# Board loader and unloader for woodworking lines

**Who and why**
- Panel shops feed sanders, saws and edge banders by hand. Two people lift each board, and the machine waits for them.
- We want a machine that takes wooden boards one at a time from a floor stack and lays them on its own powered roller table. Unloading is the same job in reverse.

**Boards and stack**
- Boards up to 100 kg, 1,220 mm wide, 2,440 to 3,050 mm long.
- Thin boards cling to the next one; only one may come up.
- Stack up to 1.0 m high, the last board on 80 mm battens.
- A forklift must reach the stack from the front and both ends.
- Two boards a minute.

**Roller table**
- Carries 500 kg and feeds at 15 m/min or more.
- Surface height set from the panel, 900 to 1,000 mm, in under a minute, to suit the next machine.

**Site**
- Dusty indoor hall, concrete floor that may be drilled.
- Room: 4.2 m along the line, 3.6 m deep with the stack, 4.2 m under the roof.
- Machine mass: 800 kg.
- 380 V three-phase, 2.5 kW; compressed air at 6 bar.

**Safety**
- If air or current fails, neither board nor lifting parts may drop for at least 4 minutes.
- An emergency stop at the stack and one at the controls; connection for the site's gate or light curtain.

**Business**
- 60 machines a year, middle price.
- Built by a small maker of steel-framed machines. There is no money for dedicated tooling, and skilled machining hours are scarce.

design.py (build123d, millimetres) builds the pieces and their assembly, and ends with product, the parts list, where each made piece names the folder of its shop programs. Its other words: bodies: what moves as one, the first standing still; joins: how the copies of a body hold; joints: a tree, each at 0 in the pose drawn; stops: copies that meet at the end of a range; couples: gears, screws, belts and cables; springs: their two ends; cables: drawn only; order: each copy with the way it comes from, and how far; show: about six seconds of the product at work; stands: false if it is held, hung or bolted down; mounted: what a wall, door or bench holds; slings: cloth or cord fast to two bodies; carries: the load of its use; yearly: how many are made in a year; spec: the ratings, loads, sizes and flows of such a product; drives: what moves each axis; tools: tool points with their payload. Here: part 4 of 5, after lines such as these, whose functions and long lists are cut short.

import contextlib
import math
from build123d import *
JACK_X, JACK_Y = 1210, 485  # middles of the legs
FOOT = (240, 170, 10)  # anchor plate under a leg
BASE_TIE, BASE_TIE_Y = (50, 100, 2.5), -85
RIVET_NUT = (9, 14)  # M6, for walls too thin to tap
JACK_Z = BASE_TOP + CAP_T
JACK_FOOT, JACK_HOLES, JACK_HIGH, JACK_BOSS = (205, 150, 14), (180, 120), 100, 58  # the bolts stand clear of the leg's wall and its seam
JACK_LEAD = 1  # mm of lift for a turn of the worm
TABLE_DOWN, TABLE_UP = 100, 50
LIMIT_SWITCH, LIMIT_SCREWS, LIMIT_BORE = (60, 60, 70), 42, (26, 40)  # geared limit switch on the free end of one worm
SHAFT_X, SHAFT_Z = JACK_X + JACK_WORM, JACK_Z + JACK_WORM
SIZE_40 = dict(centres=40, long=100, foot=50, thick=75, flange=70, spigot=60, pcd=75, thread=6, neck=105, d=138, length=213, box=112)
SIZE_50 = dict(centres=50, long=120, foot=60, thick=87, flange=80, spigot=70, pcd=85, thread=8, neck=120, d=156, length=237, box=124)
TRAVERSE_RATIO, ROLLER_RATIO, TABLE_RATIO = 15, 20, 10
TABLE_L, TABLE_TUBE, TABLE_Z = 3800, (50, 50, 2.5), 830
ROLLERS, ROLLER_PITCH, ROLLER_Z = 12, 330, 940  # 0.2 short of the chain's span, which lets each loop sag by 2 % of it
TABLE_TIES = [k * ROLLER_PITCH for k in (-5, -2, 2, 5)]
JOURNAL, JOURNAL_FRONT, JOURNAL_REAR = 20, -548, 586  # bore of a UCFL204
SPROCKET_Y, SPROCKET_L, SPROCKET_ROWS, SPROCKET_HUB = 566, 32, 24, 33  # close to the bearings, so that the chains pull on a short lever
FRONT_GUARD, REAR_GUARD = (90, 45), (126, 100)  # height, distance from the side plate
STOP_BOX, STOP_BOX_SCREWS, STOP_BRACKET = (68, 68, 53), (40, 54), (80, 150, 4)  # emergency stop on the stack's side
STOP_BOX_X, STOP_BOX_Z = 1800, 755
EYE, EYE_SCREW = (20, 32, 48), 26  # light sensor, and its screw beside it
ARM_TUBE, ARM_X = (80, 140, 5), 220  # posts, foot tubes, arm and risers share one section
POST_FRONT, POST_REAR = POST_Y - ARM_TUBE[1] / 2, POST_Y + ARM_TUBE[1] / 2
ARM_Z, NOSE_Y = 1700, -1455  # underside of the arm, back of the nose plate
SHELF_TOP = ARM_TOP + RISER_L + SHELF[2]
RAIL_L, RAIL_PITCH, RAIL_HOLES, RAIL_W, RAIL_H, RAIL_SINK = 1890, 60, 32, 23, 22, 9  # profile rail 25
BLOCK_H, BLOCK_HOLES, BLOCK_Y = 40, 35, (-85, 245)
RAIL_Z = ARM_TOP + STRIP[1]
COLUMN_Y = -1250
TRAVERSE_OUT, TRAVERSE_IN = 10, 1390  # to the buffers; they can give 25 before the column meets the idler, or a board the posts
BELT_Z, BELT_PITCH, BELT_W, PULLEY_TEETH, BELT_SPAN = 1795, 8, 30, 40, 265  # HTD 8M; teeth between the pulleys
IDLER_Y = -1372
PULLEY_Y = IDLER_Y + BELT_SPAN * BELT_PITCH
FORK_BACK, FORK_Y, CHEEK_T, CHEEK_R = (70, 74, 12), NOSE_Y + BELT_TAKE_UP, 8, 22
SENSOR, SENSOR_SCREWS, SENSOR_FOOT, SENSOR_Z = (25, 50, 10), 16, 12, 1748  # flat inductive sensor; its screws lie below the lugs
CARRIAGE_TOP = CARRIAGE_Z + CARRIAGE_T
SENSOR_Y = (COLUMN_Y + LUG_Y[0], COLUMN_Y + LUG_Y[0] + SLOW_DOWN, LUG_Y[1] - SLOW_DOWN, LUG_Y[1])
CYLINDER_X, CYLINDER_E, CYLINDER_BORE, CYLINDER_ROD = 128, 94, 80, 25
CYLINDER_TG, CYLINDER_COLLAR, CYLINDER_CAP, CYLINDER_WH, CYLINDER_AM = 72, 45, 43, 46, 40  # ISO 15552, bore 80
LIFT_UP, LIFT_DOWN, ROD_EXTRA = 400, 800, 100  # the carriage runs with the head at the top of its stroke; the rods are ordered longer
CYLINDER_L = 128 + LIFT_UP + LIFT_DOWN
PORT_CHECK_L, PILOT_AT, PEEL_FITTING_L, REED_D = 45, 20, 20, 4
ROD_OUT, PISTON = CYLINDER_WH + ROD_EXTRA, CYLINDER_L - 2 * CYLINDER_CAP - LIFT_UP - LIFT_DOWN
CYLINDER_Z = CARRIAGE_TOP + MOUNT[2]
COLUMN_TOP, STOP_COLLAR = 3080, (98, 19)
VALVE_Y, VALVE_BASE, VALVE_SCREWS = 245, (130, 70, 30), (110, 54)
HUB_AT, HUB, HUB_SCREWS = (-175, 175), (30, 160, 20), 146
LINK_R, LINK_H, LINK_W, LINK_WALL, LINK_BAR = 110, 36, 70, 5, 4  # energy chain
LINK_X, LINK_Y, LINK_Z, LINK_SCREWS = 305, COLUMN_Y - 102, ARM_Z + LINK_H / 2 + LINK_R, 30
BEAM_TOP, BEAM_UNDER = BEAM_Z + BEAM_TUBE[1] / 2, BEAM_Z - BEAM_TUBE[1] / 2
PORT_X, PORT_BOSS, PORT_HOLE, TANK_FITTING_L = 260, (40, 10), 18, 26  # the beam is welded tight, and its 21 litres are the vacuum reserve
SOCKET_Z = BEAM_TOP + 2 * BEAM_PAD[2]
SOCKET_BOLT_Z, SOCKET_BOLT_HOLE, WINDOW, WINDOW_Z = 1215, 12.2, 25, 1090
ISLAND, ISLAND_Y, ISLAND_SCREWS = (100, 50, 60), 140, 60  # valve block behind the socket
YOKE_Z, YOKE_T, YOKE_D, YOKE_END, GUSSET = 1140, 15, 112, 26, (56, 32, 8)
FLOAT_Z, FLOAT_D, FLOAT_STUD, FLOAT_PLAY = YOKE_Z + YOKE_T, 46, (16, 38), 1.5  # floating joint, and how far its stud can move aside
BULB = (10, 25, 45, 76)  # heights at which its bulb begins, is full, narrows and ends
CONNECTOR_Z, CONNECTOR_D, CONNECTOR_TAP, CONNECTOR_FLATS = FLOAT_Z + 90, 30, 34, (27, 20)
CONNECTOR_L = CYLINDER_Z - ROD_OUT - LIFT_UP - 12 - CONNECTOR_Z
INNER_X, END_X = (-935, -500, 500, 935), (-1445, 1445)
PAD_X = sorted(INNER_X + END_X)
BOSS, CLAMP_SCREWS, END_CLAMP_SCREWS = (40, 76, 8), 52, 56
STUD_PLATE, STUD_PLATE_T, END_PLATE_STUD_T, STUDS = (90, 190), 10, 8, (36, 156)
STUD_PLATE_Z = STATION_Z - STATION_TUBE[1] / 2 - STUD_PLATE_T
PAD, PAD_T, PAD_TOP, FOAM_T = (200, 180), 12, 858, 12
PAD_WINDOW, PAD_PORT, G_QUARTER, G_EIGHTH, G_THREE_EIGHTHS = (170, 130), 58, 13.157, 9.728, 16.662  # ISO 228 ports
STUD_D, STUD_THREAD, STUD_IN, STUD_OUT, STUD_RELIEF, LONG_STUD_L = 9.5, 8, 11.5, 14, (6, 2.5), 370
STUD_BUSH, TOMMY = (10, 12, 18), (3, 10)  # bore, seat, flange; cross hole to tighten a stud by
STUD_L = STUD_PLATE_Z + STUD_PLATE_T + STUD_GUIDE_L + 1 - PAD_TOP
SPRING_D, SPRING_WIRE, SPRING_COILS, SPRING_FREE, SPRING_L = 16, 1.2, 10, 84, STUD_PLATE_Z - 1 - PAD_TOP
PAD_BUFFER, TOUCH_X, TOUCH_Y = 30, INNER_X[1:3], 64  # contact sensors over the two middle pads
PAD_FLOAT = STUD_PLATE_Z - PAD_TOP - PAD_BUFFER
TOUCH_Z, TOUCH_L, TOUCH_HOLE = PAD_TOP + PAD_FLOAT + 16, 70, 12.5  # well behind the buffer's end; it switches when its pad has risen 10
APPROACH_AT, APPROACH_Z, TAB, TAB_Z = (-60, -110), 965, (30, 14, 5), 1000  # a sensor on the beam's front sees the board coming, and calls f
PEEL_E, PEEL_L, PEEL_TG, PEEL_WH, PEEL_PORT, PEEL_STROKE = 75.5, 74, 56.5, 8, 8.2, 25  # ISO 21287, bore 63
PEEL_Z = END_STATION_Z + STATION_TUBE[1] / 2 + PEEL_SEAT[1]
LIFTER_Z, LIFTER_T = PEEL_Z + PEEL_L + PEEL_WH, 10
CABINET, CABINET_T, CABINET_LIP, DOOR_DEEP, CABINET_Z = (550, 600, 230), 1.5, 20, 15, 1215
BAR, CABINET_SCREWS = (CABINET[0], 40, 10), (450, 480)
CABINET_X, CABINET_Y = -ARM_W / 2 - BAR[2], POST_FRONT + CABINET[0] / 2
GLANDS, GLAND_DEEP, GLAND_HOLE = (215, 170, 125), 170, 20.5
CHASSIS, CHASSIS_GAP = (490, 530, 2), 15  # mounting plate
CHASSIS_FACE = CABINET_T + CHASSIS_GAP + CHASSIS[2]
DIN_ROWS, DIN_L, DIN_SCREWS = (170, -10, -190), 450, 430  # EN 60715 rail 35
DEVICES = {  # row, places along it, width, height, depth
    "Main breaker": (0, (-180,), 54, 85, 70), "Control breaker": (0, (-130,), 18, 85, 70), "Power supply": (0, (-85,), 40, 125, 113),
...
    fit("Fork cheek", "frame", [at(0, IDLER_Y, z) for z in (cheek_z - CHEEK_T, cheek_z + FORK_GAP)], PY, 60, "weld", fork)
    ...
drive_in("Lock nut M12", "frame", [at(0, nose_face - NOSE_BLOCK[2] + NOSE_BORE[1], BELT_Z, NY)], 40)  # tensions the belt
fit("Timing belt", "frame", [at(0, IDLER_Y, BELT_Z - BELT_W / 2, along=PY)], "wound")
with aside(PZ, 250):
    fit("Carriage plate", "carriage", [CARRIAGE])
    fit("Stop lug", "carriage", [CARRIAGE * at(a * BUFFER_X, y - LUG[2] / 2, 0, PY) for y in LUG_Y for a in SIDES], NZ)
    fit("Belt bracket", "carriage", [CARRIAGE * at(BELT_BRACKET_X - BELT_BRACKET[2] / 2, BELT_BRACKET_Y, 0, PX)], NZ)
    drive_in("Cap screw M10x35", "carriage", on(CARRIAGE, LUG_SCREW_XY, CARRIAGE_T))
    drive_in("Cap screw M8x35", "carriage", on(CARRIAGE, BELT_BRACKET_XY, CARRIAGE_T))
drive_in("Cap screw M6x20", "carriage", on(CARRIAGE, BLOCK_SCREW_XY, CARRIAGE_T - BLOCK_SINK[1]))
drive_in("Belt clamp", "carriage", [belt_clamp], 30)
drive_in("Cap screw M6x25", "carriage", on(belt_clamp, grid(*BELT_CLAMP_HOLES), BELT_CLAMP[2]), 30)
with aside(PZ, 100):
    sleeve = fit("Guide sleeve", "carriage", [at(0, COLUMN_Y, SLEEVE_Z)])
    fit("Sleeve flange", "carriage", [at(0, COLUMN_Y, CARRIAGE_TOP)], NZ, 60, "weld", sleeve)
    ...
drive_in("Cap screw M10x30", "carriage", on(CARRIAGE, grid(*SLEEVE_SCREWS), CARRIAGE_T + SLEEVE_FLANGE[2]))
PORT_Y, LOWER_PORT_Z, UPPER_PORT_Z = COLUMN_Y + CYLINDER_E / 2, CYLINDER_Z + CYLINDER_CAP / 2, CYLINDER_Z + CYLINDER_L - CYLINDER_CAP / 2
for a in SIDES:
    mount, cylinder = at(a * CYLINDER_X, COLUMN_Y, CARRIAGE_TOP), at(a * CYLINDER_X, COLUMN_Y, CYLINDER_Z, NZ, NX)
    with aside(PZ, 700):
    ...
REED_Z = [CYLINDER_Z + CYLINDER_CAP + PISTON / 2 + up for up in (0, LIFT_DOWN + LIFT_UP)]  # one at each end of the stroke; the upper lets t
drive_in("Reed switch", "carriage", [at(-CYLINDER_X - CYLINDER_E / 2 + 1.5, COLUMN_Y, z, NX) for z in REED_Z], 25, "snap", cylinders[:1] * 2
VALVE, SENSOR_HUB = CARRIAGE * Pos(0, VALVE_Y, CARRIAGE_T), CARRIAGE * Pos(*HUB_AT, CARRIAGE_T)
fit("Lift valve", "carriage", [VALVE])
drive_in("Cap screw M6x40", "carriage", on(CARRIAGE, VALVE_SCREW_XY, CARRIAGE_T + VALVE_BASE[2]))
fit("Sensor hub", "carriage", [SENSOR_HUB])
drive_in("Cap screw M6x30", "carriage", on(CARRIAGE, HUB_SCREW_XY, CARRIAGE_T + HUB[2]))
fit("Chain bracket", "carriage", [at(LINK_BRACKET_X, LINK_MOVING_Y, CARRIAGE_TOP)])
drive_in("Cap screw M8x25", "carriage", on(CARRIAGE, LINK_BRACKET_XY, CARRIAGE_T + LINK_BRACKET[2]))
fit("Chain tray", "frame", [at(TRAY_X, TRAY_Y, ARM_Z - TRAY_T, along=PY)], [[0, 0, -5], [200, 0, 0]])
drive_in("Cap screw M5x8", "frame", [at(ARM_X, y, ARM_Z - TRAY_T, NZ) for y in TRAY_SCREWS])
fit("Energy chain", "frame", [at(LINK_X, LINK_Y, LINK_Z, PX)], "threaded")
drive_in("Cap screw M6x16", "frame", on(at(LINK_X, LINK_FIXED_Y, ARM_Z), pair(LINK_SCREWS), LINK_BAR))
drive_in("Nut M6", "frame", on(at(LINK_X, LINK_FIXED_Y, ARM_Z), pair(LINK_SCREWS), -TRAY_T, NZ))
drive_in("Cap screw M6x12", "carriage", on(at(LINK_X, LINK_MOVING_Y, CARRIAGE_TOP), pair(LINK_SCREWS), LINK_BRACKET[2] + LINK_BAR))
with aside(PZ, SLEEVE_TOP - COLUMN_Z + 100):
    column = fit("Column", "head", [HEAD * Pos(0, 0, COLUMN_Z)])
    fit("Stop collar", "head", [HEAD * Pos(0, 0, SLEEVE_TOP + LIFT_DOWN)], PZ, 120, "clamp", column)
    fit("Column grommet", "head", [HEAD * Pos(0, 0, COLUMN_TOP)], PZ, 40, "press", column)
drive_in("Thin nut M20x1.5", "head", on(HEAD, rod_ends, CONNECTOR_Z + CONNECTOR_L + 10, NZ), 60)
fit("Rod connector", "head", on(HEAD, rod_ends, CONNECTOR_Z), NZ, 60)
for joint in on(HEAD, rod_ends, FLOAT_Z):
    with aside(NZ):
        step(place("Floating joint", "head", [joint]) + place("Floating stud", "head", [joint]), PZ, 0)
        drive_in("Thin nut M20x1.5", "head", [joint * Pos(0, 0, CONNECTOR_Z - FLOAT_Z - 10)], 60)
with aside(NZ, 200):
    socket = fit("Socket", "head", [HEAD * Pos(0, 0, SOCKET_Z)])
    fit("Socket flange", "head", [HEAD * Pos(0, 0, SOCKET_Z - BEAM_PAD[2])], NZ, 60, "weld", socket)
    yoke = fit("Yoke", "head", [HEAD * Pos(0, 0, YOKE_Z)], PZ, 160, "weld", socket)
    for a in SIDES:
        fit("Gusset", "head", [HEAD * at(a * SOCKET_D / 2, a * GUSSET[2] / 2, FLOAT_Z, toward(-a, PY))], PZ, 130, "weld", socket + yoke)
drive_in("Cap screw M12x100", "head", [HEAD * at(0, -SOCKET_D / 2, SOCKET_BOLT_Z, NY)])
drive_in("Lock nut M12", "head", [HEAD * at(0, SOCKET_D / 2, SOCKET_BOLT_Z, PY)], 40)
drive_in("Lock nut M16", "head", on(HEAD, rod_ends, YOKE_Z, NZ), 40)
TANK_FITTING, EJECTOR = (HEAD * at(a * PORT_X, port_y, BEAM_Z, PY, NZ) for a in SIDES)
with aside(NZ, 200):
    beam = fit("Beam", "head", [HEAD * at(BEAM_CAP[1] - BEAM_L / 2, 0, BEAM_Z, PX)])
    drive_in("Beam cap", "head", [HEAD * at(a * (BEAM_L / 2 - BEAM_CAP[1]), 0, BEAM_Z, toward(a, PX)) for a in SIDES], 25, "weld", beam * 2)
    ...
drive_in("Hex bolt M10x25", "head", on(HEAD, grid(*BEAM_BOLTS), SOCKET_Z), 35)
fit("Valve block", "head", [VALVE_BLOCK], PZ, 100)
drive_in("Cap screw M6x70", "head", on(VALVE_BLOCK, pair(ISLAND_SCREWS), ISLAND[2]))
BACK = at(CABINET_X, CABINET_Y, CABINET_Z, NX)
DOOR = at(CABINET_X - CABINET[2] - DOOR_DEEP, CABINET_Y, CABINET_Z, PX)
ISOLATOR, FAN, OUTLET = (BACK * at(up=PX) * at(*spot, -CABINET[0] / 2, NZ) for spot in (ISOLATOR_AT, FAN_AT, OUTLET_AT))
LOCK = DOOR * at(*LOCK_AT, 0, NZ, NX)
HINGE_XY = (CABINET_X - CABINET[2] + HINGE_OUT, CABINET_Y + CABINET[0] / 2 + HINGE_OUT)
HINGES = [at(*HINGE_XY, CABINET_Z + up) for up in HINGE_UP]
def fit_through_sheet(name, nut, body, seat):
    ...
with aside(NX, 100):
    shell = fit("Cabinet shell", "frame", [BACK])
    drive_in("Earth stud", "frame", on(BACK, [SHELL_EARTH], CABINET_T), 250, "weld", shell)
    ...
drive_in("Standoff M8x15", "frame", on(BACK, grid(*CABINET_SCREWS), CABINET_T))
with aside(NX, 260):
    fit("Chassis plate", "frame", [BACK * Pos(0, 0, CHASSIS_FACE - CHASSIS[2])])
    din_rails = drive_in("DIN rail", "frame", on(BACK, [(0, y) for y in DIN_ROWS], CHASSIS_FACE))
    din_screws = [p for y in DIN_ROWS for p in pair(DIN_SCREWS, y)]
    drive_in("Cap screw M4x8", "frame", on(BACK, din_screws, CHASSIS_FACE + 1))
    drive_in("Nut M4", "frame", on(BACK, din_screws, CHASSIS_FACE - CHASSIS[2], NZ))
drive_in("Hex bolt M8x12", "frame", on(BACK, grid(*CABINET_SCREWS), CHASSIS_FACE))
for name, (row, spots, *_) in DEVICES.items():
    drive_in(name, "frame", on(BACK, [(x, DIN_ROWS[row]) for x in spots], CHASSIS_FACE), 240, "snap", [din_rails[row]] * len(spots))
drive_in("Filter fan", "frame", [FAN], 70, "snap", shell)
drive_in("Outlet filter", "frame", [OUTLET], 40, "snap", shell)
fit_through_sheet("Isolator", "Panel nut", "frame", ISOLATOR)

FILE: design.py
with aside([[0, 0, HINGE_PIN[1] + 2], [0, CABINET_LIP - 3, 0], [-150, 0, 0]]):  # the finished door drops onto its pins
    door = fit("Cabinet door", "door", [DOOR])
    drive_in("Earth stud", "door", on(DOOR, [DOOR_EARTH], CABINET_T), 40, "weld", door)
    fit("Hinge cap half", "door", HINGES, PY, 40, "weld", door)
    fit("Door gasket", "door", [DOOR * Pos(0, 0, CABINET_T)], PX, 40, "glue", door)
    drive_in("Touch screen", "door", on(DOOR, [SCREEN_AT], 0, NZ), 60, "snap", door)
    fit_through_sheet("Stop button", "Panel nut", "door", DOOR * at(*STOP_AT, 0, NZ))
    fit_through_sheet("Reset button", "Panel nut", "door", DOOR * at(*RESET_AT, 0, NZ))
    fit_through_sheet("Start button", "Panel nut", "door", DOOR * at(*START_AT, 0, NZ))
    step(place("Lock barrel", "door", [LOCK]) + place("Lock handle", "lock", [LOCK]), NX, 60)
    drive_in("Barrel nut", "door", [LOCK * at(z=-CABINET_T, up=NZ)], 40)
    fit("Lock cam", "lock", [LOCK * Pos(0, 0, -LOCK_L - 2)], PX, 30)
    cam_back = LOCK * at(z=-LOCK_L - 2, up=NZ)
    drive_in("Washer M5", "lock", [cam_back])
    drive_in("Button screw M5x10", "lock", [cam_back * Pos(0, 0, 1)])  # set with thread-locker

# ---- terminal boxes and air panel
TOP_BOX = at(TOP_BOX_X, POST_FRONT + BOX[1] / 2, SHELF_TOP)
for name, box, way, screw in (("Top box", TOP_BOX, PZ, "M6x10"), ("Base box", BASE_BOX, PX, "M6x16")):
    step(place(name, "frame", [box]) + place(f"{name} lid", "frame", [box * at(0, 2 - BOX[1] / 2, BOX[2] / 2, NY)]), way, 100)
    drive_in(f"Cap screw {screw}", "frame", on(box, pair(*BOX_LUGS), 3))
air_panel, SERVICE_UNIT = at(0, POST_REAR, AIR_PANEL_TOP, PY, PX), at(0, POST_REAR + AIR_PANEL_T, SERVICE_Z, PY)
DUMP = SERVICE_UNIT * Pos(-DUMP_X, 0)
with aside(PY, 150):
    fit("Air panel", "frame", [air_panel])
    fit("Service unit", "frame", [SERVICE_UNIT], PY, 120)
    fit("Dump valve", "frame", [DUMP], PY, 120)
    drive_in("Cap screw M6x12", "frame", on(SERVICE_UNIT, pair(SERVICE_SCREWS) + [(-DUMP_X, up) for up in DUMP_SCREWS], -AIR_PANEL_T, NZ))
drive_in("Cap screw M5x8", "frame", on(air_panel, [p for down in AIR_PANEL_SCREWS for p in pair(2 * ARM_X, down)], AIR_PANEL_T))

# ---- posts behind the stack
stack_y = STACK_Y + TABLE_TUBE[0] / 2
for a in SIDES:
    with aside(NY, 200):
        stack_foot = fit("Stack foot", "frame", [at(a * STACK_X, stack_y)])
        stack_post = fit("Stack post", "frame", [at(a * STACK_X, stack_y, FOOT[2])], PZ, 60, "weld", stack_foot)
        fit("Stack prop", "frame", [at(a * STACK_X, STACK_Y + TABLE_TUBE[0], STACK_PROP_Z, PY)], PY, 60, "weld", stack_post)
        drive_in("Tube plug", "frame", [at(a * STACK_X, stack_y, STACK_TOP)], 60, "press", stack_post)
drive_in("Anchor", "frame", [at(a * STACK_X + x, stack_y) for a in SIDES for x, _ in pair(STACK_ANCHORS)], 60)


# ======== the product

BLACK, ORANGE, YELLOW, GREY, SLATE = "#1c2022 paint", "#d2542a paint", "#e08a2c paint", "#b9bcb8 paint", "#3c4650 paint"
STEEL, SHEET, SHAFT, ALUMINIUM = "mild steel S235", "steel DC01", "steel C45", "aluminium 6061-T6"
MADE = {
    (STEEL, BLACK): "Leg, Box leg, Leg foot, Leg cap, Base beam, Side beam, Centre beam, Base tie, Bevel seat, Reducer bracket, Table rail, Table tie, Jack pad, "
                    "Side plate, Gear hanger, Reducer spacer, Bearing hanger, Guard bracket, Stop bracket, Sole, Foot tube, Foot plate, Post, Brace, Post flange, Cabinet bar, "
                    "Arm pad, Left arm tube, Right arm tube, Rail strip, Nose plate, Buffer seat, Tail plate, Bulkhead, Drive plate, Riser, Shelf, Fork back, Fork cheek",
    (STEEL, ORANGE): "Carriage plate, Stop lug, Belt bracket, Chain bracket, Cylinder mount, Guide sleeve, Sleeve flange, Socket, Socket flange, Yoke, Gusset, "
                     "Beam, Beam cap, Beam pad, Port boss, Station sleeve, End sleeve, Clamp boss, Stud plate, Stud guide, Sensor tab, End stud plate, Peel seat, Lifter plate",
    (STEEL, YELLOW): "Nose block, Stack foot, Stack post, Stack prop",
    (STEEL, "zinc steel"): "Cross shaft, Side shaft, Idler spacer",
    (STEEL, GREY): "Roller tube, Roller disc",
    ("structural steel S355", GREY): "Idle stub, Drive stub",
    (SHEET, BLACK): "Chain guard, Long chain guard, Drive guard, Guard end, Cabinet shell, Cabinet floor, Cabinet lid, Cabinet door, Air panel",
    ("galvanised steel DX51D", "zinc steel"): "Front guard, Chain tray, Chassis plate",
    (SHAFT, "blackened steel"): "Sprocket shaft, Pulley shaft, Idler pin",
    (SHAFT, ORANGE): "Rod connector",
    (SHAFT, "chrome"): "Column",
    ("free-cutting steel 11SMnPb30", "blackened steel"): "Pad stud, Long stud",
    (ALUMINIUM, "aluminium"): "Idler",
    (ALUMINIUM, ORANGE): "Pad plate",
    ("phosphor bronze", "bronze"): "Guide bush, Guide key",
    ("rubber NBR", "black rubber"): "Wiper",
    ("spring steel", "blackened steel"): "Pad spring",
    ("foam", "black rubber"): "Pad foam"}
PIECES = {name: {"folder": name.lower().replace(" ", "_"), "material": material, "finish": finish} for (material, finish), names in MADE.items() for name in names.split(", ")}
PIECES |= {name: {"bought": f"{STANDARDS[kind]} {size}"} for name in AT for kind, _, size in [name.rpartition(" ")] if kind in STANDARDS}


def threads(d, places, z0, z1, male=False, pitch=None):
    return [{"male": male, "d": d, "pitch": pitch or PITCH[d], "from": list((p * Pos(0, 0, z0)).position), "to": list((p * Pos(0, 0, z1)).position)} for p in places]


def bolt(d, long, pitch=None):
    """A thread on the axis, from z = 0 to z = long."""
    return threads(d, [at()], 0, long, True, pitch)


def buy(sold_as, *parts):
    """Each part is its name, material, finish and grams, and then its threads."""
    for name, material, finish, grams, *cut in parts:
        PIECES[name] = {"bought": sold_as, "material": material, "finish": finish, "grams": grams, **({"threads": sum(cut, [])} if cut else {})}


def buy_gearmotor(name, sold_as, size, paint, *grams):
    seat = threads(size["thread"], on(at(), ring(size["pcd"]), -size["thick"] / 2), 0, 15)
    buy(sold_as, (f"{name} reducer", "aluminium A380", paint, grams[0], seat), (f"{name} motor", "aluminium A380", paint, grams[1]),
        (f"{name} rotor", SHAFT, "steel", grams[2]), (f"{name} worm wheel", SHAFT, "steel", grams[3]))


PIECES["Clamp boss"]["threads"] = threads(8, on(at(), [(0, s * CLAMP_SCREWS / 2) for s in SIDES]), 0, BOSS[2])
PIECES["Fork back"]["threads"] = threads(12, [at()], 0, FORK_BACK[2])
PIECES["Rod connector"]["threads"] = threads(20, [at(up=NZ), at(z=CONNECTOR_L)], 0, -CONNECTOR_TAP, pitch=1.5)
PIECES["Pad plate"]["threads"] = threads(STUD_THREAD, on(at(), grid(*STUDS)), 0, PAD_T) + threads(G_QUARTER, [at(-PAD_PORT)], 0, PAD_T, pitch=G19)
PIECES["Long stud"]["threads"] = threads(STUD_THREAD, [at()], -STUD_IN, -STUD_RELIEF[1], True)
PIECES["Pad stud"]["threads"] = PIECES["Long stud"]["threads"] + threads(STUD_THREAD, [at(z=STUD_L)], STUD_RELIEF[1], STUD_OUT, True)

SILVER, DARK, ZINC, PLASTIC, NICKEL = "#b4b8ba paint", "#2a3034 paint", "zinc steel", "black plastic", "nickel"
buy_gearmotor("Table", "gearmotor: worm gear reducer size 40, 10:1, twin output shaft, with motor 380 V 0.37 kW 1370 rpm", SIZE_40, SILVER, 1700, 5460, 690, 600)
buy_gearmotor("Roller", "gearmotor: worm gear reducer size 50, 20:1, hollow shaft 25, with motor 380 V 0.75 kW 1400 rpm", SIZE_50, DARK, 2700, 8650, 1050, 600)
buy_gearmotor("Traverse", "gearmotor: worm gear reducer size 50, 15:1, hollow shaft 25, with brake motor 380 V 0.75 kW 1400 rpm", SIZE_50, DARK, 2700, 10800, 1050, 600)
buy("worm screw jack 25 kN, self-locking lead screw in a sleeve, 1 mm a turn, stroke 150", ("Jack housing", "cast iron", BLACK, 5000, threads(5, JACK_TAPS, 0, -13)),
    ("Jack worm", SHAFT, "steel", 600), ("Jack screw", SHAFT, "blackened steel", 4000))
for hand in ("Left", "Right"):  # one of each, so that all four jacks rise together
    buy(f"bevel gearbox 1:1, size 90, three shafts 18, crown wheel on the {hand.lower()}", (f"{hand} bevel gearbox", "aluminium A356", BLACK, 2000),
        (f"{hand} bevel shaft", SHAFT, "steel", 660), (f"{hand} bevel pinion", SHAFT, "steel", 240))
buy("jaw coupling 40 x 66, 17 N m: one hub bored 18 and drilled for a pin, one clamp hub bored 22", ("Coupling", ALUMINIUM, "aluminium", 170))
buy("geared limit switch 200:1, hollow shaft 18, two set cams with break contacts 24 V", ("Limit switch", "PA6-GF30", PLASTIC, 250), ("Limit rotor", SHAFT, "steel", 70))
buy("UCFL204 oval flanged bearing unit", ("Bearing housing", "cast iron", DARK, 388), ("Bearing insert", "bearing steel 100Cr6", "steel", 72, threads(6, GRUBS, JOURNAL / 2, 14.1)))
buy("double simplex sprocket 08B-1, 12 teeth, bore 20 with keyway", ("Sprocket", SHAFT, "blackened steel", 220, threads(6, [at(up=PY)], JOURNAL / 2, SPROCKET_HUB / 2)))
buy("08B roller chain loop, 64 links with its connecting link", ("Roller chain", SHAFT, "blackened steel", 560))
buy("self-adhesive rubber roller tape 45 x 2", ("Roller tape", "rubber", "black rubber", 195))
buy("timing belt HTD 8M, 30 wide, open length of 570 teeth", ("Timing belt", "rubber", "black rubber", 770))
buy("timing pulley HTD 8M, 40 teeth, for belt 30, bore 25 with keyway", ("Drive pulley", ALUMINIUM, "aluminium", 890))
buy("belt clamping plate HTD 8M, for belt 30", ("Belt clamp", ALUMINIUM, "aluminium", 235))
buy("profile rail size 25, 1890 long", ("Profile rail", "bearing steel 100Cr6", "steel", 6050))
buy("ball runner block size 25, tall", ("Rail block", "bearing steel 100Cr6", "steel", 510, threads(6, on(at(), grid(BLOCK_HOLES, BLOCK_HOLES), BLOCK_H), 0, -8)))
buy("air cylinder ISO 15552, 80 x 1200, magnetic piston, cushioned, rod extended 100",
    ("Lift cylinder", ALUMINIUM, "aluminium", 8000, threads(10, on(at(), grid(CYLINDER_TG, CYLINDER_TG)), 0, -16),
     threads(G_THREE_EIGHTHS, [at(0, CYLINDER_E / 2, z, PY) for z in (-CYLINDER_CAP / 2, CYLINDER_CAP / 2 - CYLINDER_L)], 0, -10, pitch=G19)),
    ("Lift rod", SHAFT, "chrome", 5780, threads(20, [at(z=ROD_OUT)], 0, CYLINDER_AM, True, 1.5)))
buy("floating joint M20 x 1.5 to M16, 10 kN, 1.5 aside and 4 degrees", ("Floating joint", SHAFT, ORANGE, 530, bolt(FLOAT_STUD[0], -FLOAT_STUD[1])),
    ("Floating stud", SHAFT, "steel", 280, threads(20, [at()], BULB[3], FLOAT_TOP, True, 1.5)))
buy("short-stroke air cylinder ISO 21287, bore 63, stroke 25, through bolts",
    ("Peel cylinder", ALUMINIUM, "aluminium", 807, threads(G_EIGHTH, [at(0, -PEEL_E / 2, z, NY) for z in (PEEL_PORT, PEEL_L - PEEL_PORT)], 0, -7.5, pitch=G28)),
    ("Peel rod", "stainless steel 304", "chrome", 98, threads(10, [at(z=PEEL_L + PEEL_WH)], 0, -16)))
buy("pilot-operated check valve G3/8 with throttle, push-in fitting 10, pilot 4", ("Port check", "brass C360", NICKEL, 120, bolt(G_THREE_EIGHTHS, -9, G19)))
buy("one-way throttle elbow G3/8, meter-out, with push-in fitting 10", ("Throttle elbow", "brass C360", NICKEL, 70, bolt(G_THREE_EIGHTHS, -9, G19)))
buy("one-way throttle G1/8, straight, meter-out, with push-in fitting 6", ("Peel fitting", "brass C360", NICKEL, 18, bolt(G_EIGHTH, -7, G28)))
buy("multistage vacuum ejector G3/8, 80 kPa, 300 l/min, with non-return valve, filter, silencer and vacuum switch 24 V",
    ("Ejector", "PA6-GF30", PLASTIC, 260, bolt(G_THREE_EIGHTHS, -9, G19)))
buy("push-in fitting G3/8 for tube 10", ("Tank fitting", "brass C360", NICKEL, 35, bolt(G_THREE_EIGHTHS, -9, G19)))
buy("push-in elbow G1/4 for tube 8, with filter and a flow valve that shuts if its pad is uncovered", ("Pad elbow", "brass C360", NICKEL, 40, bolt(G_QUARTER, -9, G19)))
buy("valve terminal 24 V with IO-Link and eight inputs: two 3/2 vacuum valves normally open with vacuum switches, two 5/2 valves behind a regulator at 1.3 bar",
    ("Valve block", ALUMINIUM, PLASTIC, 700))
buy("solenoid valve 5/3 exhaust centre, 24 V 2 x 3 W, on a sub-base with a regulator at 1 bar and a pilot check for the upper ends, "
    "a meter-in throttle set to 500 l/min for the lower ends, creep valve 24 V 3 W and silencers",
    ("Lift valve", ALUMINIUM, "aluminium", 1400))
buy("soft-start and dump valve 3/2, 24 V 3 W, open to exhaust without current, for tube 12",
    ("Dump valve", "aluminium A380", DARK, 600, threads(6, on(at(), [(0, up) for up in DUMP_SCREWS]), 0, 12)))
buy("air service unit G1/2: shut-off, filter, regulator, gauge, pressure switch 24 V", ("Service unit", "aluminium A380", DARK, 1900, threads(6, on(at(), pair(SERVICE_SCREWS)), 0, 12)))
buy("fieldbus sensor hub 24 V with IO-Link and a separate output supply, eight M12 sockets", ("Sensor hub", "PBT-GF30", PLASTIC, 240))
buy("energy chain 36 x 70, bend radius 110, 32 links with end brackets", ("Energy chain", "PA6-GF30", PLASTIC, 980))
buy("rubber buffer 50 x 50, stud M10", ("End buffer", "rubber", "black rubber", 150, bolt(10, -10)))
buy("rubber buffer 30 x 30, stud M8", ("Pad buffer", "rubber", "black rubber", 38, bolt(8, -8)))
buy("flat inductive sensor 24 V, 50 x 25 x 10, range 8", ("Station sensor", "PBT-GF30", PLASTIC, 30))
buy("light sensor M12 x 1, 24 V, background suppressed at 44", ("Contact sensor", "brass C360", NICKEL, 35, bolt(12, TOUCH_L, 1)))
buy("light sensor M12 x 1, 24 V, background suppressed at 230", ("Approach sensor", "brass C360", NICKEL, 35, bolt(12, TOUCH_L, 1)))
buy("reed switch 24 V that clips into a cylinder's slot", ("Reed switch", "PA6", PLASTIC, 3))
buy("laser distance sensor 24 V with bracket", ("Height sensor", "ABS", PLASTIC, 60))
buy("diffuse light sensor 24 V with bracket", ("Board sensor", "ABS", PLASTIC, 45))
buy("BEARING 6004", ("Bearing inner ring", "bearing steel 100Cr6", "steel", 20), ("Bearing outer ring", "bearing steel 100Cr6", "steel", 49))
buy("shim ring DIN 988 S 20 x 28 x 2", ("Idler shim", SHAFT, "steel", 5))
buy("heavy washer 8.4 x 32 x 4", ("End washer", STEEL, ZINC, 23))
buy("shaft circlip DIN 471 20 x 1.2, groove 19 x 1.3", ("Circlip", "spring steel", "blackened steel", 1.3))
buy("blind rivet nut M6, 9 x 14, flush head", ("Rivet nut", STEEL, ZINC, 3.5, threads(6, [at()], 0, RIVET_NUT[1])))
buy("weld stud M6 x 16 with two nuts, for earthing", ("Earth stud", STEEL, "steel", 9))
buy("flanged plain bush 10 x 12 x 9, flange 18, plastic", ("Stud bush", "acetal (POM)", PLASTIC, 0.7))
buy("set collar DIN 705 A 10", ("Set collar", STEEL, "blackened steel", 18, threads(5, [at(z=5, up=PX)], STUD_BUSH[0] / 2, 10)))
buy("slit clamp collar 70 x 98 x 19 with its screw", ("Stop collar", SHAFT, "blackened steel", 550))
buy("parallel key DIN6885 A 8 x 7 x 50, steel C45", ("Key 8x7x50", SHAFT, "steel", 21))
buy("parallel key DIN6885 A 6 x 6 x 32, steel C45", ("Key 6x6x32", SHAFT, "steel", 9))
buy("slotted spring pin ISO 8752 5 x 24", ("Spring pin", "spring steel", "blackened steel", 2.2))
buy("slotted spring pin ISO 8752 5 x 40", ("Coupling pin", "spring steel", "blackened steel", 3.7))
buy("grease nipple M8x1, DIN 71412 A, straight", ("Grease nipple", STEEL, ZINC, 4.4, bolt(8, -5.5, 1)))
buy("ribbed tube plug 50 x 50", ("Tube plug", "HDPE", PLASTIC, 16))
buy("rubber end grommet for tube 70 x 7, bore 44", ("Column grommet", "rubber EPDM", "black rubber", 34))
buy("wedge anchor M16 with nut and washer", ("Anchor", STEEL, ZINC, 100))
for thread, long, grams in ((5, FRONT_GUARD[1], 19), (8, CHASSIS_GAP, 16)):
    buy(f"hexagon standoff M{thread} x {long}, male and female", (f"Standoff M{thread}x{long}", STEEL, ZINC, grams, bolt(thread, -10), threads(thread, [at(z=long)], 0, -12)))
for name, paint in (("Top box", GREY), ("Base box", SLATE)):
    buy(f"steel terminal box 400 x 150 x 120 with terminals and eight glands, {name.split()[0].lower()} set", (name, SHEET, paint, 3200), (f"{name} lid", SHEET, paint, 750))
buy("DIN rail 35 x 7.5, 450 long", ("DIN rail", SHEET, ZINC, 160))
for name, sold_as, grams in (("Main breaker", "circuit breaker 3-pole 400 V 16 A", 360), ("Control breaker", "circuit breaker 1-pole 230 V 4 A", 120),
                             ("Power supply", "DIN rail power supply 230 V to 24 V 5 A", 600), ("PLC", "PLC 24 V, 24 inputs, 16 outputs, with a fieldbus master port and an analogue input", 500),
                             ("Safety relay", "safety relay 24 V, two channels, watched reset, three safe contacts", 190), ("Contactor", "contactor 3-pole 400 V 9 A, coil 24 V", 360),
                             ("Reversing contactor", "reversing contactor pair 400 V 9 A, coils 24 V, mechanically and electrically interlocked", 760),
                             ("Motor breaker", "motor protection breaker 3-pole 400 V, 1 to 1.6 A", 290), ("Terminal row", "row of feed-through and earth terminals 2.5 mm2", 600)):
    buy(sold_as, (name, "PC-ABS V0", "#c9cbc8 plastic", grams))
buy("inverter 380 V 0.75 kW with brake output", ("Inverter", "aluminium A380", "#c9cbc8 paint", 1100))  # heat sink and plastic cover as one piece
buy("filter fan 24 V 4 W, clips into a hole of 90", ("Filter fan", "ABS", PLASTIC, 220))
buy("outlet grille with filter mat, clips into a hole of 90", ("Outlet filter", "ABS", PLASTIC, 70))
buy("touch screen 7 inch, 24 V, with spring clips", ("Touch screen", "PC-ABS V0", "#34383c plastic", 600))
for name, sold_as, finish, grams in (("Stop button", "emergency stop 22 mm, two break contacts", "#c0281e plastic", 70), ("Start button", "push button 22 mm, one make contact", "#2c8a3c plastic", 45),
                                     ("Reset button", "push button 22 mm, blue, one make contact", "#2a5aa8 plastic", 45), ("Isolator", "main switch 3-pole 400 V 20 A, 22 mm fixing", "#c0281e plastic", 150)):
    buy(sold_as, (name, "PA6", finish, grams, bolt(22, -15, 1)))
buy("fixing nut M22 x 1", ("Panel nut", "PA6", PLASTIC, 2, threads(22, [at()], 0, 5, pitch=1)))
buy("emergency stop in its box 68 x 68 x 53, two break contacts", ("Stop station", "PC", "#e0c020 plastic", 130), ("Stop station head", "PA6", "#c0281e plastic", 40))
buy("self-adhesive hollow EPDM foam seal 14 x 20, closing force 0.08 N/mm at most, joined into a frame", ("Door gasket", "foam", "black rubber", 90))
buy("cable gland M20 x 1.5, for cables of 6 to 12", ("Gland", "PA6", PLASTIC, 10, bolt(20, -9, 1.5)))
buy("gland lock nut M20 x 1.5", ("Gland nut", "PA6", PLASTIC, 2, threads(20, [at()], 0, 6, pitch=1.5)))
buy("weld-on lift-off hinge 12 x 60, pin half", ("Hinge pin half", STEEL, BLACK, 47))
buy("weld-on lift-off hinge 12 x 60, cap half", ("Hinge cap half", STEEL, BLACK, 33))
buy("quarter-turn cabinet lock with handle, 19 mm", ("Lock barrel", "zinc", "chrome", 27, bolt(LOCK_D, 0.2 - LOCK_L, 1)), ("Lock handle", "zinc", "chrome", 90, threads(5, [at(z=-LOCK_L)], -1.9, 10)))
buy("fixing nut M19 x 1", ("Barrel nut", STEEL, ZINC, 7, threads(LOCK_D, [at()], 0, 4, pitch=1)))
buy("cam for a quarter-turn lock", ("Lock cam", STEEL, ZINC, 9))


def slide(name, on_body, moves, where, axis, low, high, **more):
    return {"name": name, "type": "slide", "on": on_body, "moves": moves, "at": list(where), "axis": list(axis), "range": [low, high], **more}


def hinge(name, on_body, where, axis, **more):
    return {"name": name, "type": "hinge", "on": on_body, "moves": name, "at": list(where), "axis": list(axis), **more}


def rotor(name, on_body, motor):
    return hinge(name, on_body, motor.position, [round(v) for v in motor.z_axis.direction])


WHEEL_JOINTS = [f"roller {k + 1}" for k in range(ROLLERS)] + ["conveyor"]
JOINTS = [
    slide("traverse", "frame", "carriage", (ARM_X, COLUMN_Y, RAIL_Z + RAIL_H / 2), PY, -TRAVERSE_OUT, TRAVERSE_IN, after={"lift": LIFT_UP}),
    slide("lift", "carriage", "head", (0, COLUMN_Y, CARRIAGE_TOP), PZ, -LIFT_DOWN, LIFT_UP),
    *[slide(f"{SIDE_NAME[a]} peel", "head", f"{SIDE_NAME[a]} lifter", (x, COLUMN_Y, LIFTER_Z), PZ, 0, PEEL_STROKE) for a, x in zip(SIDES, END_X)],
    *[slide(f"pad {k + 1}", dict(zip(END_X, ("left lifter", "right lifter"))).get(x, "head"), f"pad {k + 1}", (x, COLUMN_Y, STUD_PLATE_Z), PZ, 0, PAD_FLOAT) for k, x in enumerate(PAD_X)],
    slide("table", "frame", "table", (JACK_X, JACK_Y, JACK_Z + JACK_HIGH), PZ, -TABLE_DOWN, TABLE_UP),
    *[hinge(f"{SIDE_NAME[a]} shaft", "frame", (a * SHAFT_X, 0, SHAFT_Z), PY) for a in SIDES],
    hinge("cross shaft", "frame", (0, 0, SHAFT_Z), PX),
    *[hinge(name, "table", wheel, NY) for name, wheel in zip(WHEEL_JOINTS, wheels)],
    hinge("pulley", "frame", (0, PULLEY_Y, BELT_Z), PZ),
    hinge("idler", "frame", (0, IDLER_Y, BELT_Z), PZ),
    rotor("table rotor", "frame", TABLE_MOTOR), rotor("roller rotor", "table", ROLLER_MOTOR), rotor("traverse rotor", "frame", TRAVERSE_MOTOR),
    hinge("door", "frame", (*HINGE_XY, CABINET_Z), NZ, range=[0, DOOR_SWING], after={"lock": 90}, holds_by="hand", lifts_off=True),
    hinge("lock", "door", LOCK.position, NX, holds_by="hand")]

# the copies that belong to each station, from left to right
PAD_PLATES = [next(c for c in BODIES[f"pad {k + 1}"] if c.startswith("Pad plate")) for k in range(len(PAD_X))]

STOPS = [{"joint": "traverse", "at": -TRAVERSE_OUT, "between": ["Stop lug-1", "End buffer-1"]}, {"joint": "traverse", "at": TRAVERSE_IN, "between": ["Stop lug-3", "End buffer-3"]},
         {"joint": "lift", "at": -LIFT_DOWN, "between": ["Stop collar-1", "Guide bush-2"]}, {"joint": "lift", "at": LIFT_UP, "between": ["Lift rod-1", "Lift cylinder-1"]},
         *[{"joint": f"pad {k + 1}", "at": PAD_FLOAT, "between": [plate, plate.replace("plate", "buffer")]} for k, plate in enumerate(PAD_PLATES)]]


def unit(follows, drive, ratio, *between):
    return {"follows": follows, "drive": drive, "ratio": ratio, "between": list(between), "unit": True}


COUPLES = [
    {"follows": "pulley", "drive": "traverse", "ratio": 360 / (PULLEY_TEETH * BELT_PITCH), "between": ["Drive pulley-1", "Belt clamp-1"], "belt": "Timing belt-1"},
    {"follows": "idler", "drive": "pulley", "between": ["Idler-1", "Drive pulley-1"], "belt": "Timing belt-1"},
    unit("traverse rotor", "pulley", TRAVERSE_RATIO, "Traverse rotor-1", "Traverse worm wheel-1"),
    unit("roller rotor", "conveyor", ROLLER_RATIO, "Roller rotor-1", "Roller worm wheel-1"),
    *[{"follows": WHEEL_JOINTS[j], "drive": WHEEL_JOINTS[i], "between": [f"Sprocket-{j + 1}", f"Sprocket-{i + 1}"], "belt": f"Roller chain-{k + 1}"} for k, (i, j, _) in enumerate(CHAINS)],
    unit("right shaft", "table", 360 / JACK_LEAD, "Jack worm-3", "Jack screw-3"),
    unit("cross shaft", "right shaft", 1, "Right bevel pinion-1", "Right bevel shaft-1"),
    unit("left shaft", "cross shaft", -1, "Left bevel shaft-1", "Left bevel pinion-1"),
    unit("table rotor", "cross shaft", TABLE_RATIO, "Table rotor-1", "Table worm wheel-1")]

SPRINGS = [{"copy": copy, "from": ["head", [*spot[:2], PAD_TOP + SPRING_L]], "to": [body, spot]}
           for body, copies in BODIES.items() for copy in copies if copy.startswith("Pad spring") for spot in [list(AT["Pad spring"][int(copy.split("-")[1]) - 1].position)]]

DRIVES = [
    {"joint": "traverse", "by": ["Traverse motor-1", "Traverse rotor-1"], "rated": 1200, "peak": 1800, "speed": 500, "brake": True},
    {"joint": "lift", "by": ["Lift cylinder-1", "Lift rod-1"], "rated": 5400, "peak": 5400, "speed": 300, "brake": True},
    # at 1.3 bar a peel cylinder stalls at a third of what its pad holds
    *[{"joint": f"{SIDE_NAME[a]} peel", "by": [f"Peel cylinder-{k}", f"Peel rod-{k}"], "rated": 400, "peak": 400, "speed": 100} for k, a in enumerate(SIDES, 1)],
    {"joint": "table", "by": ["Table motor-1", "Table rotor-1"], "rated": 20000, "peak": 30000, "speed": 2.3, "brake": True},
    {"joint": "conveyor", "by": ["Roller motor-1", "Roller rotor-1"], "rated": 75, "peak": 110, "speed": 420}]

RED, CORD, WIRE, EARTH = "#e8382c plastic", "black rubber", "#5a5e62 plastic", "#7aa82c plastic"


def cable(d, finish, *route, bend=5):
    """route lists the corners of a run, and a body's name before those that it carries; corners are rounded to bend diameters where there is room."""
    corners = []
    for item in route:
        if isinstance(item, str):
            body = item
        else:
            corners.append((body, Vector(*item)))
    runs = [b - a for (_, a), (_, b) in zip(corners, corners[1:])]
    wants = [0, *(bend * d * math.tan(math.radians(a.get_angle(b)) / 2) for a, b in zip(runs, runs[1:])), 0]
    share = [min(1, 0.95 * run.length / (a + b + 1e-9)) for run, a, b in zip(runs, wants, wants[1:])]
    cuts = [want * min(share[max(k - 1, 0):k + 1]) for k, want in enumerate(wants)]
    points = [(corners[k + end], run.normalized(), (1 - 2 * end) * cuts[k + end]) for k, run in enumerate(runs) for end in (0, 1)]
    return {"d": d, "finish": finish, "through": [[body, list(corner + way * cut), list(way)] for (body, corner), way, cut in points]}


def within(x, y, z):
    """A point in the cabinet, measured from the middle of its back."""
    return tuple((BACK * Pos(x, y, z)).position)


def terminal(name, side, copy=0, along=0, deep=50):
    """A point on a device's upper or lower face, in the cabinet's measures."""
    row, spots, _, h, _ = DEVICES[name]
    return spots[copy] + along, DIN_ROWS[row] + side * h / 2, deep


def wire(d, start, *rest):
    """Runs straight to its end, or across at the height that stands between the two."""
    *lane, end = rest
    return cable(d, WIRE, "frame", *(within(*p) for p in [start, *((x, y, z) for y in lane for x, _, z in (start, end)), end]))


def leave_cabinet(k, side, along):
    """The way from the terminal row through gland k of the upper or lower lid."""
    x, y, z = terminal("Terminal row", side, 0, along, 36)
    lane = y + side * 42
    return [within(*p) for p in ((x, y, z), (x, lane, z), (-GLANDS[k], lane, GLAND_DEEP))]


def box_gland(box, k, out=BOX_TERMINALS_Y - BOX[1] / 2):
    """A point on the line from a terminal out through gland k."""
    x, z = BOX_GLANDS[k]
    return tuple((box * Pos(x, BOX[1] / 2 + out, z)).position)


def motor_gland(motor, size, out=0):
    return tuple((motor * Pos(0, size["box"] - 25, 164 + out)).position)


def hub_socket(k, up=0):
    return tuple((SENSOR_HUB * Pos(0, HUB_SOCKETS[k], HUB[2] + 14 + up)).position)


ABOVE, BETWEEN = 268, 88  # the lanes of the wires in the cabinet
gland_x, gland_y = CABINET_X - GLAND_DEEP, [CABINET_Y + x for x in GLANDS]
isolator_x, isolator_y, isolator_z = (ISOLATOR * Pos(0, 0, -45)).position
door_x, wall_x = DOOR.position.X, ARM_TUBE[0] / 2 - ARM_X

# Supply rails
#   380 V, three phases, neutral and earth, 16 A: mains cable, isolator, main breaker, contactors 1 and 2 in series, which the safety relay holds in.
#     Inverter 1 feeds the traverse motor and its brake (2.0 A), inverter 2 the roller motor (2.0 A).
#     Behind the motor breaker, the interlocked reversing contactor feeds the table motor (1.1 A); each of its coils is fed from the PLC through a contact of the limit switch.
#     Earth runs from the mains cable to the terminal row, and on to chassis, shell and door, and in their cables to motors and boxes.
#   220 V, 4 A: control breaker to the power supply.
#   24 V, 5 A: PLC, safety relay, touch screen, fan and sensors.
#     The safety relay's two channels run through the stop button on the door, the stop station on the table, and two pairs of terminals for the site's gate or light curtain.
#     It closes again only on the reset button.
#     Station sensors, the dump valve's cable and the carriage's cable end in the top box; the hub serves the lift valve, the reed switches and the head's valve block.
#     The PLC is the hub's fieldbus master, by a screened pair through terminal row and top box; its analogue input reads the height sensor.
#     The valve block switches vacuum and peel cylinders, and reads three vacuum switches, two contact sensors and the approach sensor.
#     The base box serves the table motor, the roller motor, the limit switch, the stop station, the height sensor and the board sensor.
#   Safe 24 V, 1.5 A, from the safety relay's contacts: the coils of contactors 1 and 2, and by the terminal row the dump valve and the hub's output supply, which feeds every valve coil.
#     So a stop cuts all motors, sets the brake, centres the lift valve and vents its supply; the port checks hold the head, the peel sinks, and the vacuum stays on.
#   Air, 6 bar: service unit, one tube through the dump valve to the lift valve and one to the valve block, both through the energy chain.
#     The head rises on 6 bar, and sinks on its weight and 1 bar, which is 2 kN. The throttles set 300 mm/s, and the creep valve 60 mm/s for the last 100.
#     The upper ends hold too little air to brake the start of a lift, so the meter-in throttle on the valve paces the rise; it passes the exhaust freely.
#     The pilots take their air ahead of the regulator and of this throttle. A lost tube leaves the check in each lower port shut.
#   Vacuum, 60 to 80 kPa: the ejector empties the beam through its non-return valve, and the valve block joins the pads to the beam unless it is told to let go.
#     Without air or current a board stays on the pads, for 5 minutes at a leak of 2 l/min.
#   Fixed runs are tied to the frame every 300; the ties are left off, and the cores of a cable are drawn as one
CABLES = [
    cable(11, CORD, "frame", (gland_x, 1700, 6), (gland_x, gland_y[0], 6), (gland_x, gland_y[0], 940), (gland_x + 25, 1270, 1000), (isolator_x + 20, 1260, 1120), (isolator_x, 1260, isolator_z), (isolator_x, isolator_y, isolator_z)),
    cable(6, WIRE, "frame", (isolator_x, isolator_y + 12, isolator_z + 11), (isolator_x, isolator_y + 12, CABINET_Z + ABOVE), within(-190, ABOVE, 50), within(*terminal("Main breaker", 1, 0, -10))),
    wire(6, terminal("Main breaker", -1), terminal("Contactor", 1)),
    wire(6, terminal("Contactor", -1), -90, terminal("Contactor", -1, 1)),
    wire(6, terminal("Contactor", 1, 1, 8, 64), BETWEEN, terminal("Inverter", 1, 0, -20, 68)),
    wire(6, terminal("Contactor", 1, 1, -8, 64), BETWEEN + 8, terminal("Inverter", 1, 1, -20, 68)),
    wire(6, terminal("Contactor", 1, 1, 0, 26), 80, terminal("Motor breaker", -1, 0, -12, 26)),
    wire(6, terminal("Motor breaker", -1, 0, 12, 26), 70, terminal("Reversing contactor", 1, 0, 0, 26)),
    *[wire(d, terminal("Reversing contactor", -1, 0, x, 30), terminal("Terminal row", 1, 0, DEVICES["Reversing contactor"][1][0] + x, 30)) for d, x in ((4, -30), (6, 0), (4, 30))],
    *[wire(6, terminal("Inverter", -1, k, 0, 80), -125, terminal("Terminal row", 1, 0, DEVICES["Inverter"][1][k], 40)) for k in (0, 1)],
    wire(4, terminal("Main breaker", -1, 0, 18), 100, terminal("Control breaker", -1)),
    wire(4, terminal("Control breaker", 1), ABOVE, terminal("Power supply", 1, 0, -8)),
    wire(4, terminal("Power supply", 1, 0, 8), ABOVE, terminal("PLC", 1, 0, -60)),
    wire(4, terminal("PLC", 1, 0, 60), ABOVE, terminal("Safety relay", 1)),
    *[wire(4, terminal("Safety relay", -1, 0, 0, 72 + 6 * k), BETWEEN, terminal("Contactor", 1, k, 16, 72 + 6 * k)) for k in (0, 1)],
    wire(4, terminal("Power supply", 1, 0, 14, 30), ABOVE, terminal("Safety relay", 1, 0, 0, 30)),
    *[wire(4, terminal("Safety relay", -1, 0, 0, deep), 108, terminal("Terminal row", 1, 0, 107, deep)) for deep in (14, 34)],  # the safe 24 V, and the loop through the outer stops
    *[wire(4, terminal("PLC", -1, 0, 10 + 40 * k, 77), 104, terminal("Inverter", 1, k, 20, 77)) for k in (0, 1)],
    wire(8, terminal("PLC", -1, 0, -22, 44), terminal("Terminal row", 1, 0, 8, 44)),
    wire(5, terminal("PLC", -1, 0, -32, 34), terminal("Terminal row", 1, 0, -2, 34)),  # the fieldbus
    cable(4, WIRE, "frame", *(within(*p) for p in (terminal("Power supply", -1, 0, 0, 64), (DEVICES["Power supply"][1][0], 78, 64), (-212, 78, 56), (-212, FAN_AT[0], 56),
                                                   (-212, *FAN_AT), (FAN_DEEP - CABINET[0] / 2, *FAN_AT)))),
    cable(5, EARTH, "frame", (isolator_x, isolator_y - 15, isolator_z - 8), within(-228, 30, 110), within(-228, -110, 70), within(-174, -110, 40), within(*terminal("Terminal row", 1, 0, -174, 40))),
    cable(4, EARTH, "frame", within(*terminal("Terminal row", -1, 0, SHELL_EARTH[0], 45)), within(*SHELL_EARTH, 45), within(*SHELL_EARTH, CABINET_T + EARTH_L)),
    cable(4, EARTH, "door", *[tuple((DOOR * Pos(*DOOR_EARTH, z)).position) for z in (CABINET_T + EARTH_L, 50)], (door_x + 60, 1340, CABINET_Z - 60),
          "frame", within(-200, -70, 150), within(-140, -100, 48), within(*terminal("Terminal row", 1, 0, -140, 48))),
    cable(4, EARTH, "frame", within(*terminal("Terminal row", -1, 0, 170, 30)), within(170, -CABINET_SCREWS[1] / 2, 30), within(CABINET_SCREWS[0] / 2 - 7, -CABINET_SCREWS[1] / 2, CHASSIS_FACE + 3)),
    *[cable(5, WIRE, "door", (door_x + deep, CABINET_Y + u, CABINET_Z + v), (door_x + deep + 25, CABINET_Y + u, CABINET_Z + v), (door_x + 55, 1320, CABINET_Z + lane - 130),
            "frame", (door_x + 75, 1345, CABINET_Z + lane), within(-150, lane, 142), within(end[0], lane, end[2] + 30), within(end[0], end[1] + 22, end[2]), within(*end))
      for (u, v), deep, lane, end in ((SCREEN_AT, 30, 284, terminal("PLC", 1, 0, -20, 70)), (START_AT, 45, 278, terminal("PLC", 1, 0, 20, 70)), (STOP_AT, 45, 272, terminal("Safety relay", 1, 0, 0, 82)),
                                      (RESET_AT, 45, 262, terminal("Safety relay", 1, 0, 7, 66)))],

    cable(10, CORD, "frame", *leave_cabinet(0, 1, -160), (gland_x, gland_y[0], 1600), (-200, 1190, 1620), (49, 1190, 1700), motor_gland(TRAVERSE_MOTOR, SIZE_50, 190), motor_gland(TRAVERSE_MOTOR, SIZE_50)),
    cable(11, CORD, "frame", *leave_cabinet(1, 1, -130), (gland_x, gland_y[1], 1590), (-200, 1060, 1620), (-200, 1060, 1950), box_gland(TOP_BOX, 0, 110), box_gland(TOP_BOX, 0)),
    cable(7, CORD, "frame", *leave_cabinet(2, 1, -105), (gland_x, gland_y[2], 1580), (75, 1080, 1560), (75, 1080, 1450), (75, 1002, 1450), (75, 1002, SERVICE_Z + 70)),
    cable(6, CORD, "frame", box_gland(TOP_BOX, 7), box_gland(TOP_BOX, 7, 170), (DUMP_X, 1110, 2106), (DUMP_X, 1110, 1470), (DUMP_X, 1002, 1470), (DUMP_X, 1002, SERVICE_Z + DUMP_COIL)),
    *[cable(5, CORD, "frame", box_gland(TOP_BOX, k + 1), box_gland(TOP_BOX, k + 1, 60 + 7 * k), (x, 1000 + 7 * k, 2040), (x, 1000 + 7 * k, 1870), (x, 940 - 7 * k, 1870), (x, 940 - 7 * k, z),
            (x, y, z), (wall_x + SENSOR[2] / 2, y, SENSOR_Z - SENSOR_FOOT))
      for k, (y, (x, z)) in enumerate(zip(SENSOR_Y, grid(6, 6, wall_x + 6, ARM_Z + 7)))],

    cable(11, CORD, "frame", *leave_cabinet(1, -1, -130), (gland_x, gland_y[1], 6), (600, gland_y[1], 6), (1360, 700, 6), (1360, -330, 6), box_gland(BASE_BOX, 5, 110), box_gland(BASE_BOX, 5)),
    cable(10, CORD, "frame", *leave_cabinet(2, -1, -95), (gland_x, gland_y[2], 6), (600, gland_y[2], 6), (1385, 600, 6), (1385, -250, 6), (1385, -250, 403), box_gland(BASE_BOX, 0, 80), box_gland(BASE_BOX, 0)),
    cable(9, CORD, "frame", box_gland(BASE_BOX, 2), box_gland(BASE_BOX, 2, 80), (70, -360, 303), (70, -360, 560), motor_gland(TABLE_MOTOR, SIZE_40, 100), motor_gland(TABLE_MOTOR, SIZE_40)),
    cable(9, CORD, "frame", box_gland(BASE_BOX, 3), box_gland(BASE_BOX, 3, 600), (480, 310, 253), "table", motor_gland(ROLLER_MOTOR, SIZE_50, 260), motor_gland(ROLLER_MOTOR, SIZE_50), bend=10),
    cable(5, CORD, "frame", box_gland(BASE_BOX, 4), box_gland(BASE_BOX, 4, 300), (600, -140, 203), (600, -140, 495), (600, -300, 560), "table", (TABLE_TIES[2], -300, 815),
          (TABLE_TIES[2], BASE_TIE_Y - EYE[1] / 2, 815)),
    cable(6, CORD, "frame", box_gland(BASE_BOX, 6), box_gland(BASE_BOX, 6, 70), (1500, -370, 328), (STOP_BOX_X, -440, 400), "table",
          *[tuple((STOP_STATION * Pos(0, -STOP_BOX[1] / 2 - down, STOP_BOX[2] / 2)).position) for down in (100, GLAND_OUT)], bend=8),
    cable(6, CORD, "frame", box_gland(BASE_BOX, 7), box_gland(BASE_BOX, 7, 70), (1415, -300, 228), (1415, -180, 228), (1292, -100, 400), (1292, JACK_Y + JACK_BOSS + LIMIT_GLAND_Z, 400),
          *[tuple((TABLE_LIMIT * Pos(0, -LIMIT_SWITCH[1] / 2 - down, LIMIT_GLAND_Z)).position) for down in (55, GLAND_OUT)]),
    cable(5, CORD, "frame", box_gland(BASE_BOX, 1), box_gland(BASE_BOX, 1, 140), (1360, -300, 290), (720, -200, 290), (720, -200, 520), "table", (720, -60, 700), (720, -60, 895), (TABLE_TIES[2], -60, 895),
          (TABLE_TIES[2], -EYE[1] / 2, 895)),
    cable(12, RED, "frame", (-150, 1700, 6), (-150, 1170, 6), (-150, 1170, 400), (-200, 1002, 900), (-200, 1002, SERVICE_Z), (12 - SERVICE_PORTS, 1002, SERVICE_Z))]


def through_chain(x):
    """Along the tray, and round the bend of the energy chain."""
    lower, upper, nose = LINK_Z - LINK_R, LINK_Z + LINK_R, LINK_Y - LINK_R
    rise = LINK_R * math.tan(math.radians(22.5))
    return [(x, 540, lower), "carriage", (x, LINK_Y - rise, lower), (x, nose, LINK_Z - rise), (x, nose, LINK_Z + rise), (x, LINK_Y - rise, upper)]


def down_column(x, inlet):
    """Tied up the right cylinder, then in a hanging loop that gives the stroke its slack, down the column's bore and out of the socket's window."""
    y, loop, top, tie = COLUMN_Y - 15, COLUMN_Y + 300 + x, COLUMN_TOP + 200, CYLINDER_Z + CYLINDER_L
    return [(175 - x, COLUMN_Y + 85, tie), (240, loop, tie), "head", (240, loop, top - 520), (x, COLUMN_Y + 220, top - 520), (x, COLUMN_Y + 220, top), (x, COLUMN_Y, top),
            (x, y, YOKE_Z + 50), (inlet, y, WINDOW_Z + 50), (inlet, y, WINDOW_Z), (inlet, COLUMN_Y + ISLAND_Y - ISLAND[1] / 2 + 10, WINDOW_Z)]


def leave_block(side, port, until):
    """Straight out of a port in one end of the valve block."""
    y, z, _ = ISLAND_PORTS[port]
    return ["head", *((side * x, COLUMN_Y + ISLAND_Y + y, SOCKET_Z + z) for x in (ISLAND[0] / 2 - 10, until))]


link_top, valve_y, valve_z = LINK_Z + LINK_R, COLUMN_Y + VALVE_Y, CARRIAGE_TOP + VALVE_PORT_Z
valve_face, air_y, lift_air = valve_y - VALVE_BASE[1] / 2, POST_REAR + AIR_PANEL_T + SERVICE_OUT, SERVICE_Z + SERVICE_UP
reed_x, creep = -CYLINDER_X - CYLINDER_E / 2 - 1, (VALVE * Pos(*CREEP_AT, VALVE_BASE[2] + 36)).position
CABLES += [
    cable(12, RED, "frame", (SERVICE_PORTS - 12, air_y, lift_air), (DUMP_X - DUMP_VALVE[0] / 2 + 12, air_y, lift_air)),
    cable(12, RED, "frame", (DUMP_X + DUMP_VALVE[0] / 2 - 12, air_y, lift_air), (420, air_y, lift_air), (320, 940, 1660), (410, 920, 1900), (300, 900, 2080), (285, 700, 1900), *through_chain(285),
          (285, valve_y, link_top), (170, valve_y, valve_z), (VALVE_BASE[0] / 2 - 12, valve_y, valve_z), bend=9),
    cable(12, RED, "frame", (SERVICE_PORTS - 12, air_y, SERVICE_Z - SERVICE_UP), (320, air_y, SERVICE_Z - SERVICE_UP), (345, 920, 1640), (330, 900, 1880), (302, 700, 1830), *through_chain(302),
          (302, COLUMN_Y + 130, link_top), (170, COLUMN_Y + 90, 2200), (190, COLUMN_Y + 90, 2600), *down_column(-15, ISLAND_INLETS[0][0]), bend=9),
    cable(10, CORD, "frame", box_gland(TOP_BOX, 5), box_gland(TOP_BOX, 5, 80), (200, 1090, 2060), (322, 1040, 1980), (322, 1030, 1760), (322, 700, 1760), *through_chain(322),
          (322, COLUMN_Y + 190, link_top), (240, COLUMN_Y + 190, 2030), hub_socket(7, 86), hub_socket(7), bend=11),
    cable(8, CORD, "carriage", hub_socket(2), hub_socket(2, 260), (-60, COLUMN_Y + 140, 2330), (150, COLUMN_Y + 110, 2330), (172, COLUMN_Y + 102, 2600), *down_column(15, ISLAND_INLETS[1][0]), bend=10),
    cable(5, CORD, "carriage", hub_socket(5), hub_socket(5, 50), tuple(creep + (0, 0, 18)), tuple(creep)),
    cable(3, CORD, "carriage", hub_socket(0), hub_socket(0, 90), (reed_x - 6, COLUMN_Y, REED_Z[0] + 55), (reed_x, COLUMN_Y, REED_Z[0] + 35), (reed_x, COLUMN_Y, REED_Z[0] + 15)),
    cable(3, CORD, "carriage", hub_socket(1), hub_socket(1, 120), (reed_x - 2, COLUMN_Y + 14, 2150), (reed_x - 2, COLUMN_Y + 14, REED_Z[1] - 70), (reed_x, COLUMN_Y, REED_Z[1] - 40),
          (reed_x, COLUMN_Y, REED_Z[1] - 15))]

for a in SIDES:
    x, lower, upper, pilot = a * CYLINDER_X, a * VALVE_OUTLETS[0], a * VALVE_OUTLETS[1], a * VALVE_PILOTS
    CABLES += [
        cable(10, RED, "carriage", (lower, valve_face + 12, valve_z), (lower, valve_face - 30, valve_z), (x, PORT_Y + PORT_CHECK_L + 30, LOWER_PORT_Z), (x, PORT_Y + PORT_CHECK_L - 12, LOWER_PORT_Z)),
        cable(4, RED, "carriage", (pilot, valve_face + 12, valve_z), (pilot, valve_face - 50, valve_z), (pilot, valve_face - 50, 1990), (x, PORT_Y + PILOT_AT, 2010), (x, PORT_Y + PILOT_AT, LOWER_PORT_Z + 8)),
        cable(10, RED, "carriage", (upper, valve_face + 12, valve_z), (upper, valve_face - 85, valve_z), (upper, valve_face - 85, 2050), (x, PORT_Y + 20, 2400), (x, PORT_Y + 20, UPPER_PORT_Z - 12)),
        cable(5, CORD, "carriage", hub_socket(3 + (a < 0)), hub_socket(3 + (a < 0), 62 + 6 * a), (a * 90, valve_y, 2006 + 6 * a), (a * 90, valve_y, CARRIAGE_TOP + VALVE_BASE[2] + 36))]

    def from_block(port, lane, z, until):
        """Out of the valve block, and along the top of the beam."""
        fan = (a * 250, COLUMN_Y + 50 + lane, SOCKET_Z + ISLAND_PORTS[port][1] + 14)
        return [*leave_block(a, port, 120), fan, *([(a * 440, COLUMN_Y + lane, z), (until, COLUMN_Y + lane, z)] if abs(until) > 500 else [])]

    for k, x in enumerate(sorted((x for x in PAD_X if a * x > 0), key=abs)):
        drop, rear, z = x - a * PAD_PORT, COLUMN_Y + 120, PAD_TOP + ELBOW_Z
        CABLES.append(cable(8, RED, *from_block(k, 20 - 10 * k, BEAM_TOP + 19, drop - a * 150), (drop, rear, BEAM_TOP + 5), f"pad {PAD_X.index(x) + 1}",
                            (drop, rear, z), (drop, COLUMN_Y + ELBOW_L - 12, z), bend=7))
    fitting = a * (END_X[1] - PEEL_E / 2 - PEEL_FITTING_L)
    for port, rise, z in ((3, 0, PEEL_Z + PEEL_PORT), (4, 9, PEEL_Z + PEEL_L - PEEL_PORT)):
        CABLES.append(cable(6, RED, *from_block(port, -12, BEAM_TOP + 19 + rise, a * 1080), (fitting - a * 60, COLUMN_Y, z), (fitting + a * 12, COLUMN_Y, z), bend=20))
    CABLES.append(cable(4, CORD, *from_block(5, 30, 0, 0), (TOUCH_X[a > 0], COLUMN_Y + TOUCH_Y, BEAM_TOP + 20), (TOUCH_X[a > 0], COLUMN_Y + TOUCH_Y, TOUCH_Z + TOUCH_L)))
approach = (TOUCH_X[0] + APPROACH_AT[0], COLUMN_Y + APPROACH_AT[1])
CABLES += [
    cable(4, CORD, *leave_block(-1, 6, 140), (-330, COLUMN_Y + 60, 1125), (*approach, 1085), (*approach, APPROACH_Z + TOUCH_L)),
    cable(10, RED, *leave_block(-1, 7, 130), *[tuple((TANK_FITTING * Pos(0, 0, out)).position) for out in (100, TANK_FITTING_L - 12)]),
    *[cable(d, finish, *leave_block(1, port, turn), *[tuple((EJECTOR * Pos(x, EJECTOR_L / 2 + out, EJECTOR_PORT_Z)).position) for out in (lead, -12)])
      for d, finish, port, turn, lead, x in ((10, RED, 7, 100, 55, EJECTOR_AIR), (4, CORD, 6, 130, 30, EJECTOR_LEAD))]]


def pads(height):
    return {f"pad {k + 1}": height for k in range(len(PAD_X))}


if __name__ == "__main__":
    assembly = Compound(children=[
        *[spot * piece for piece in [make_centre_beam()] for spot in AT["Centre beam"]],  # Centre beam
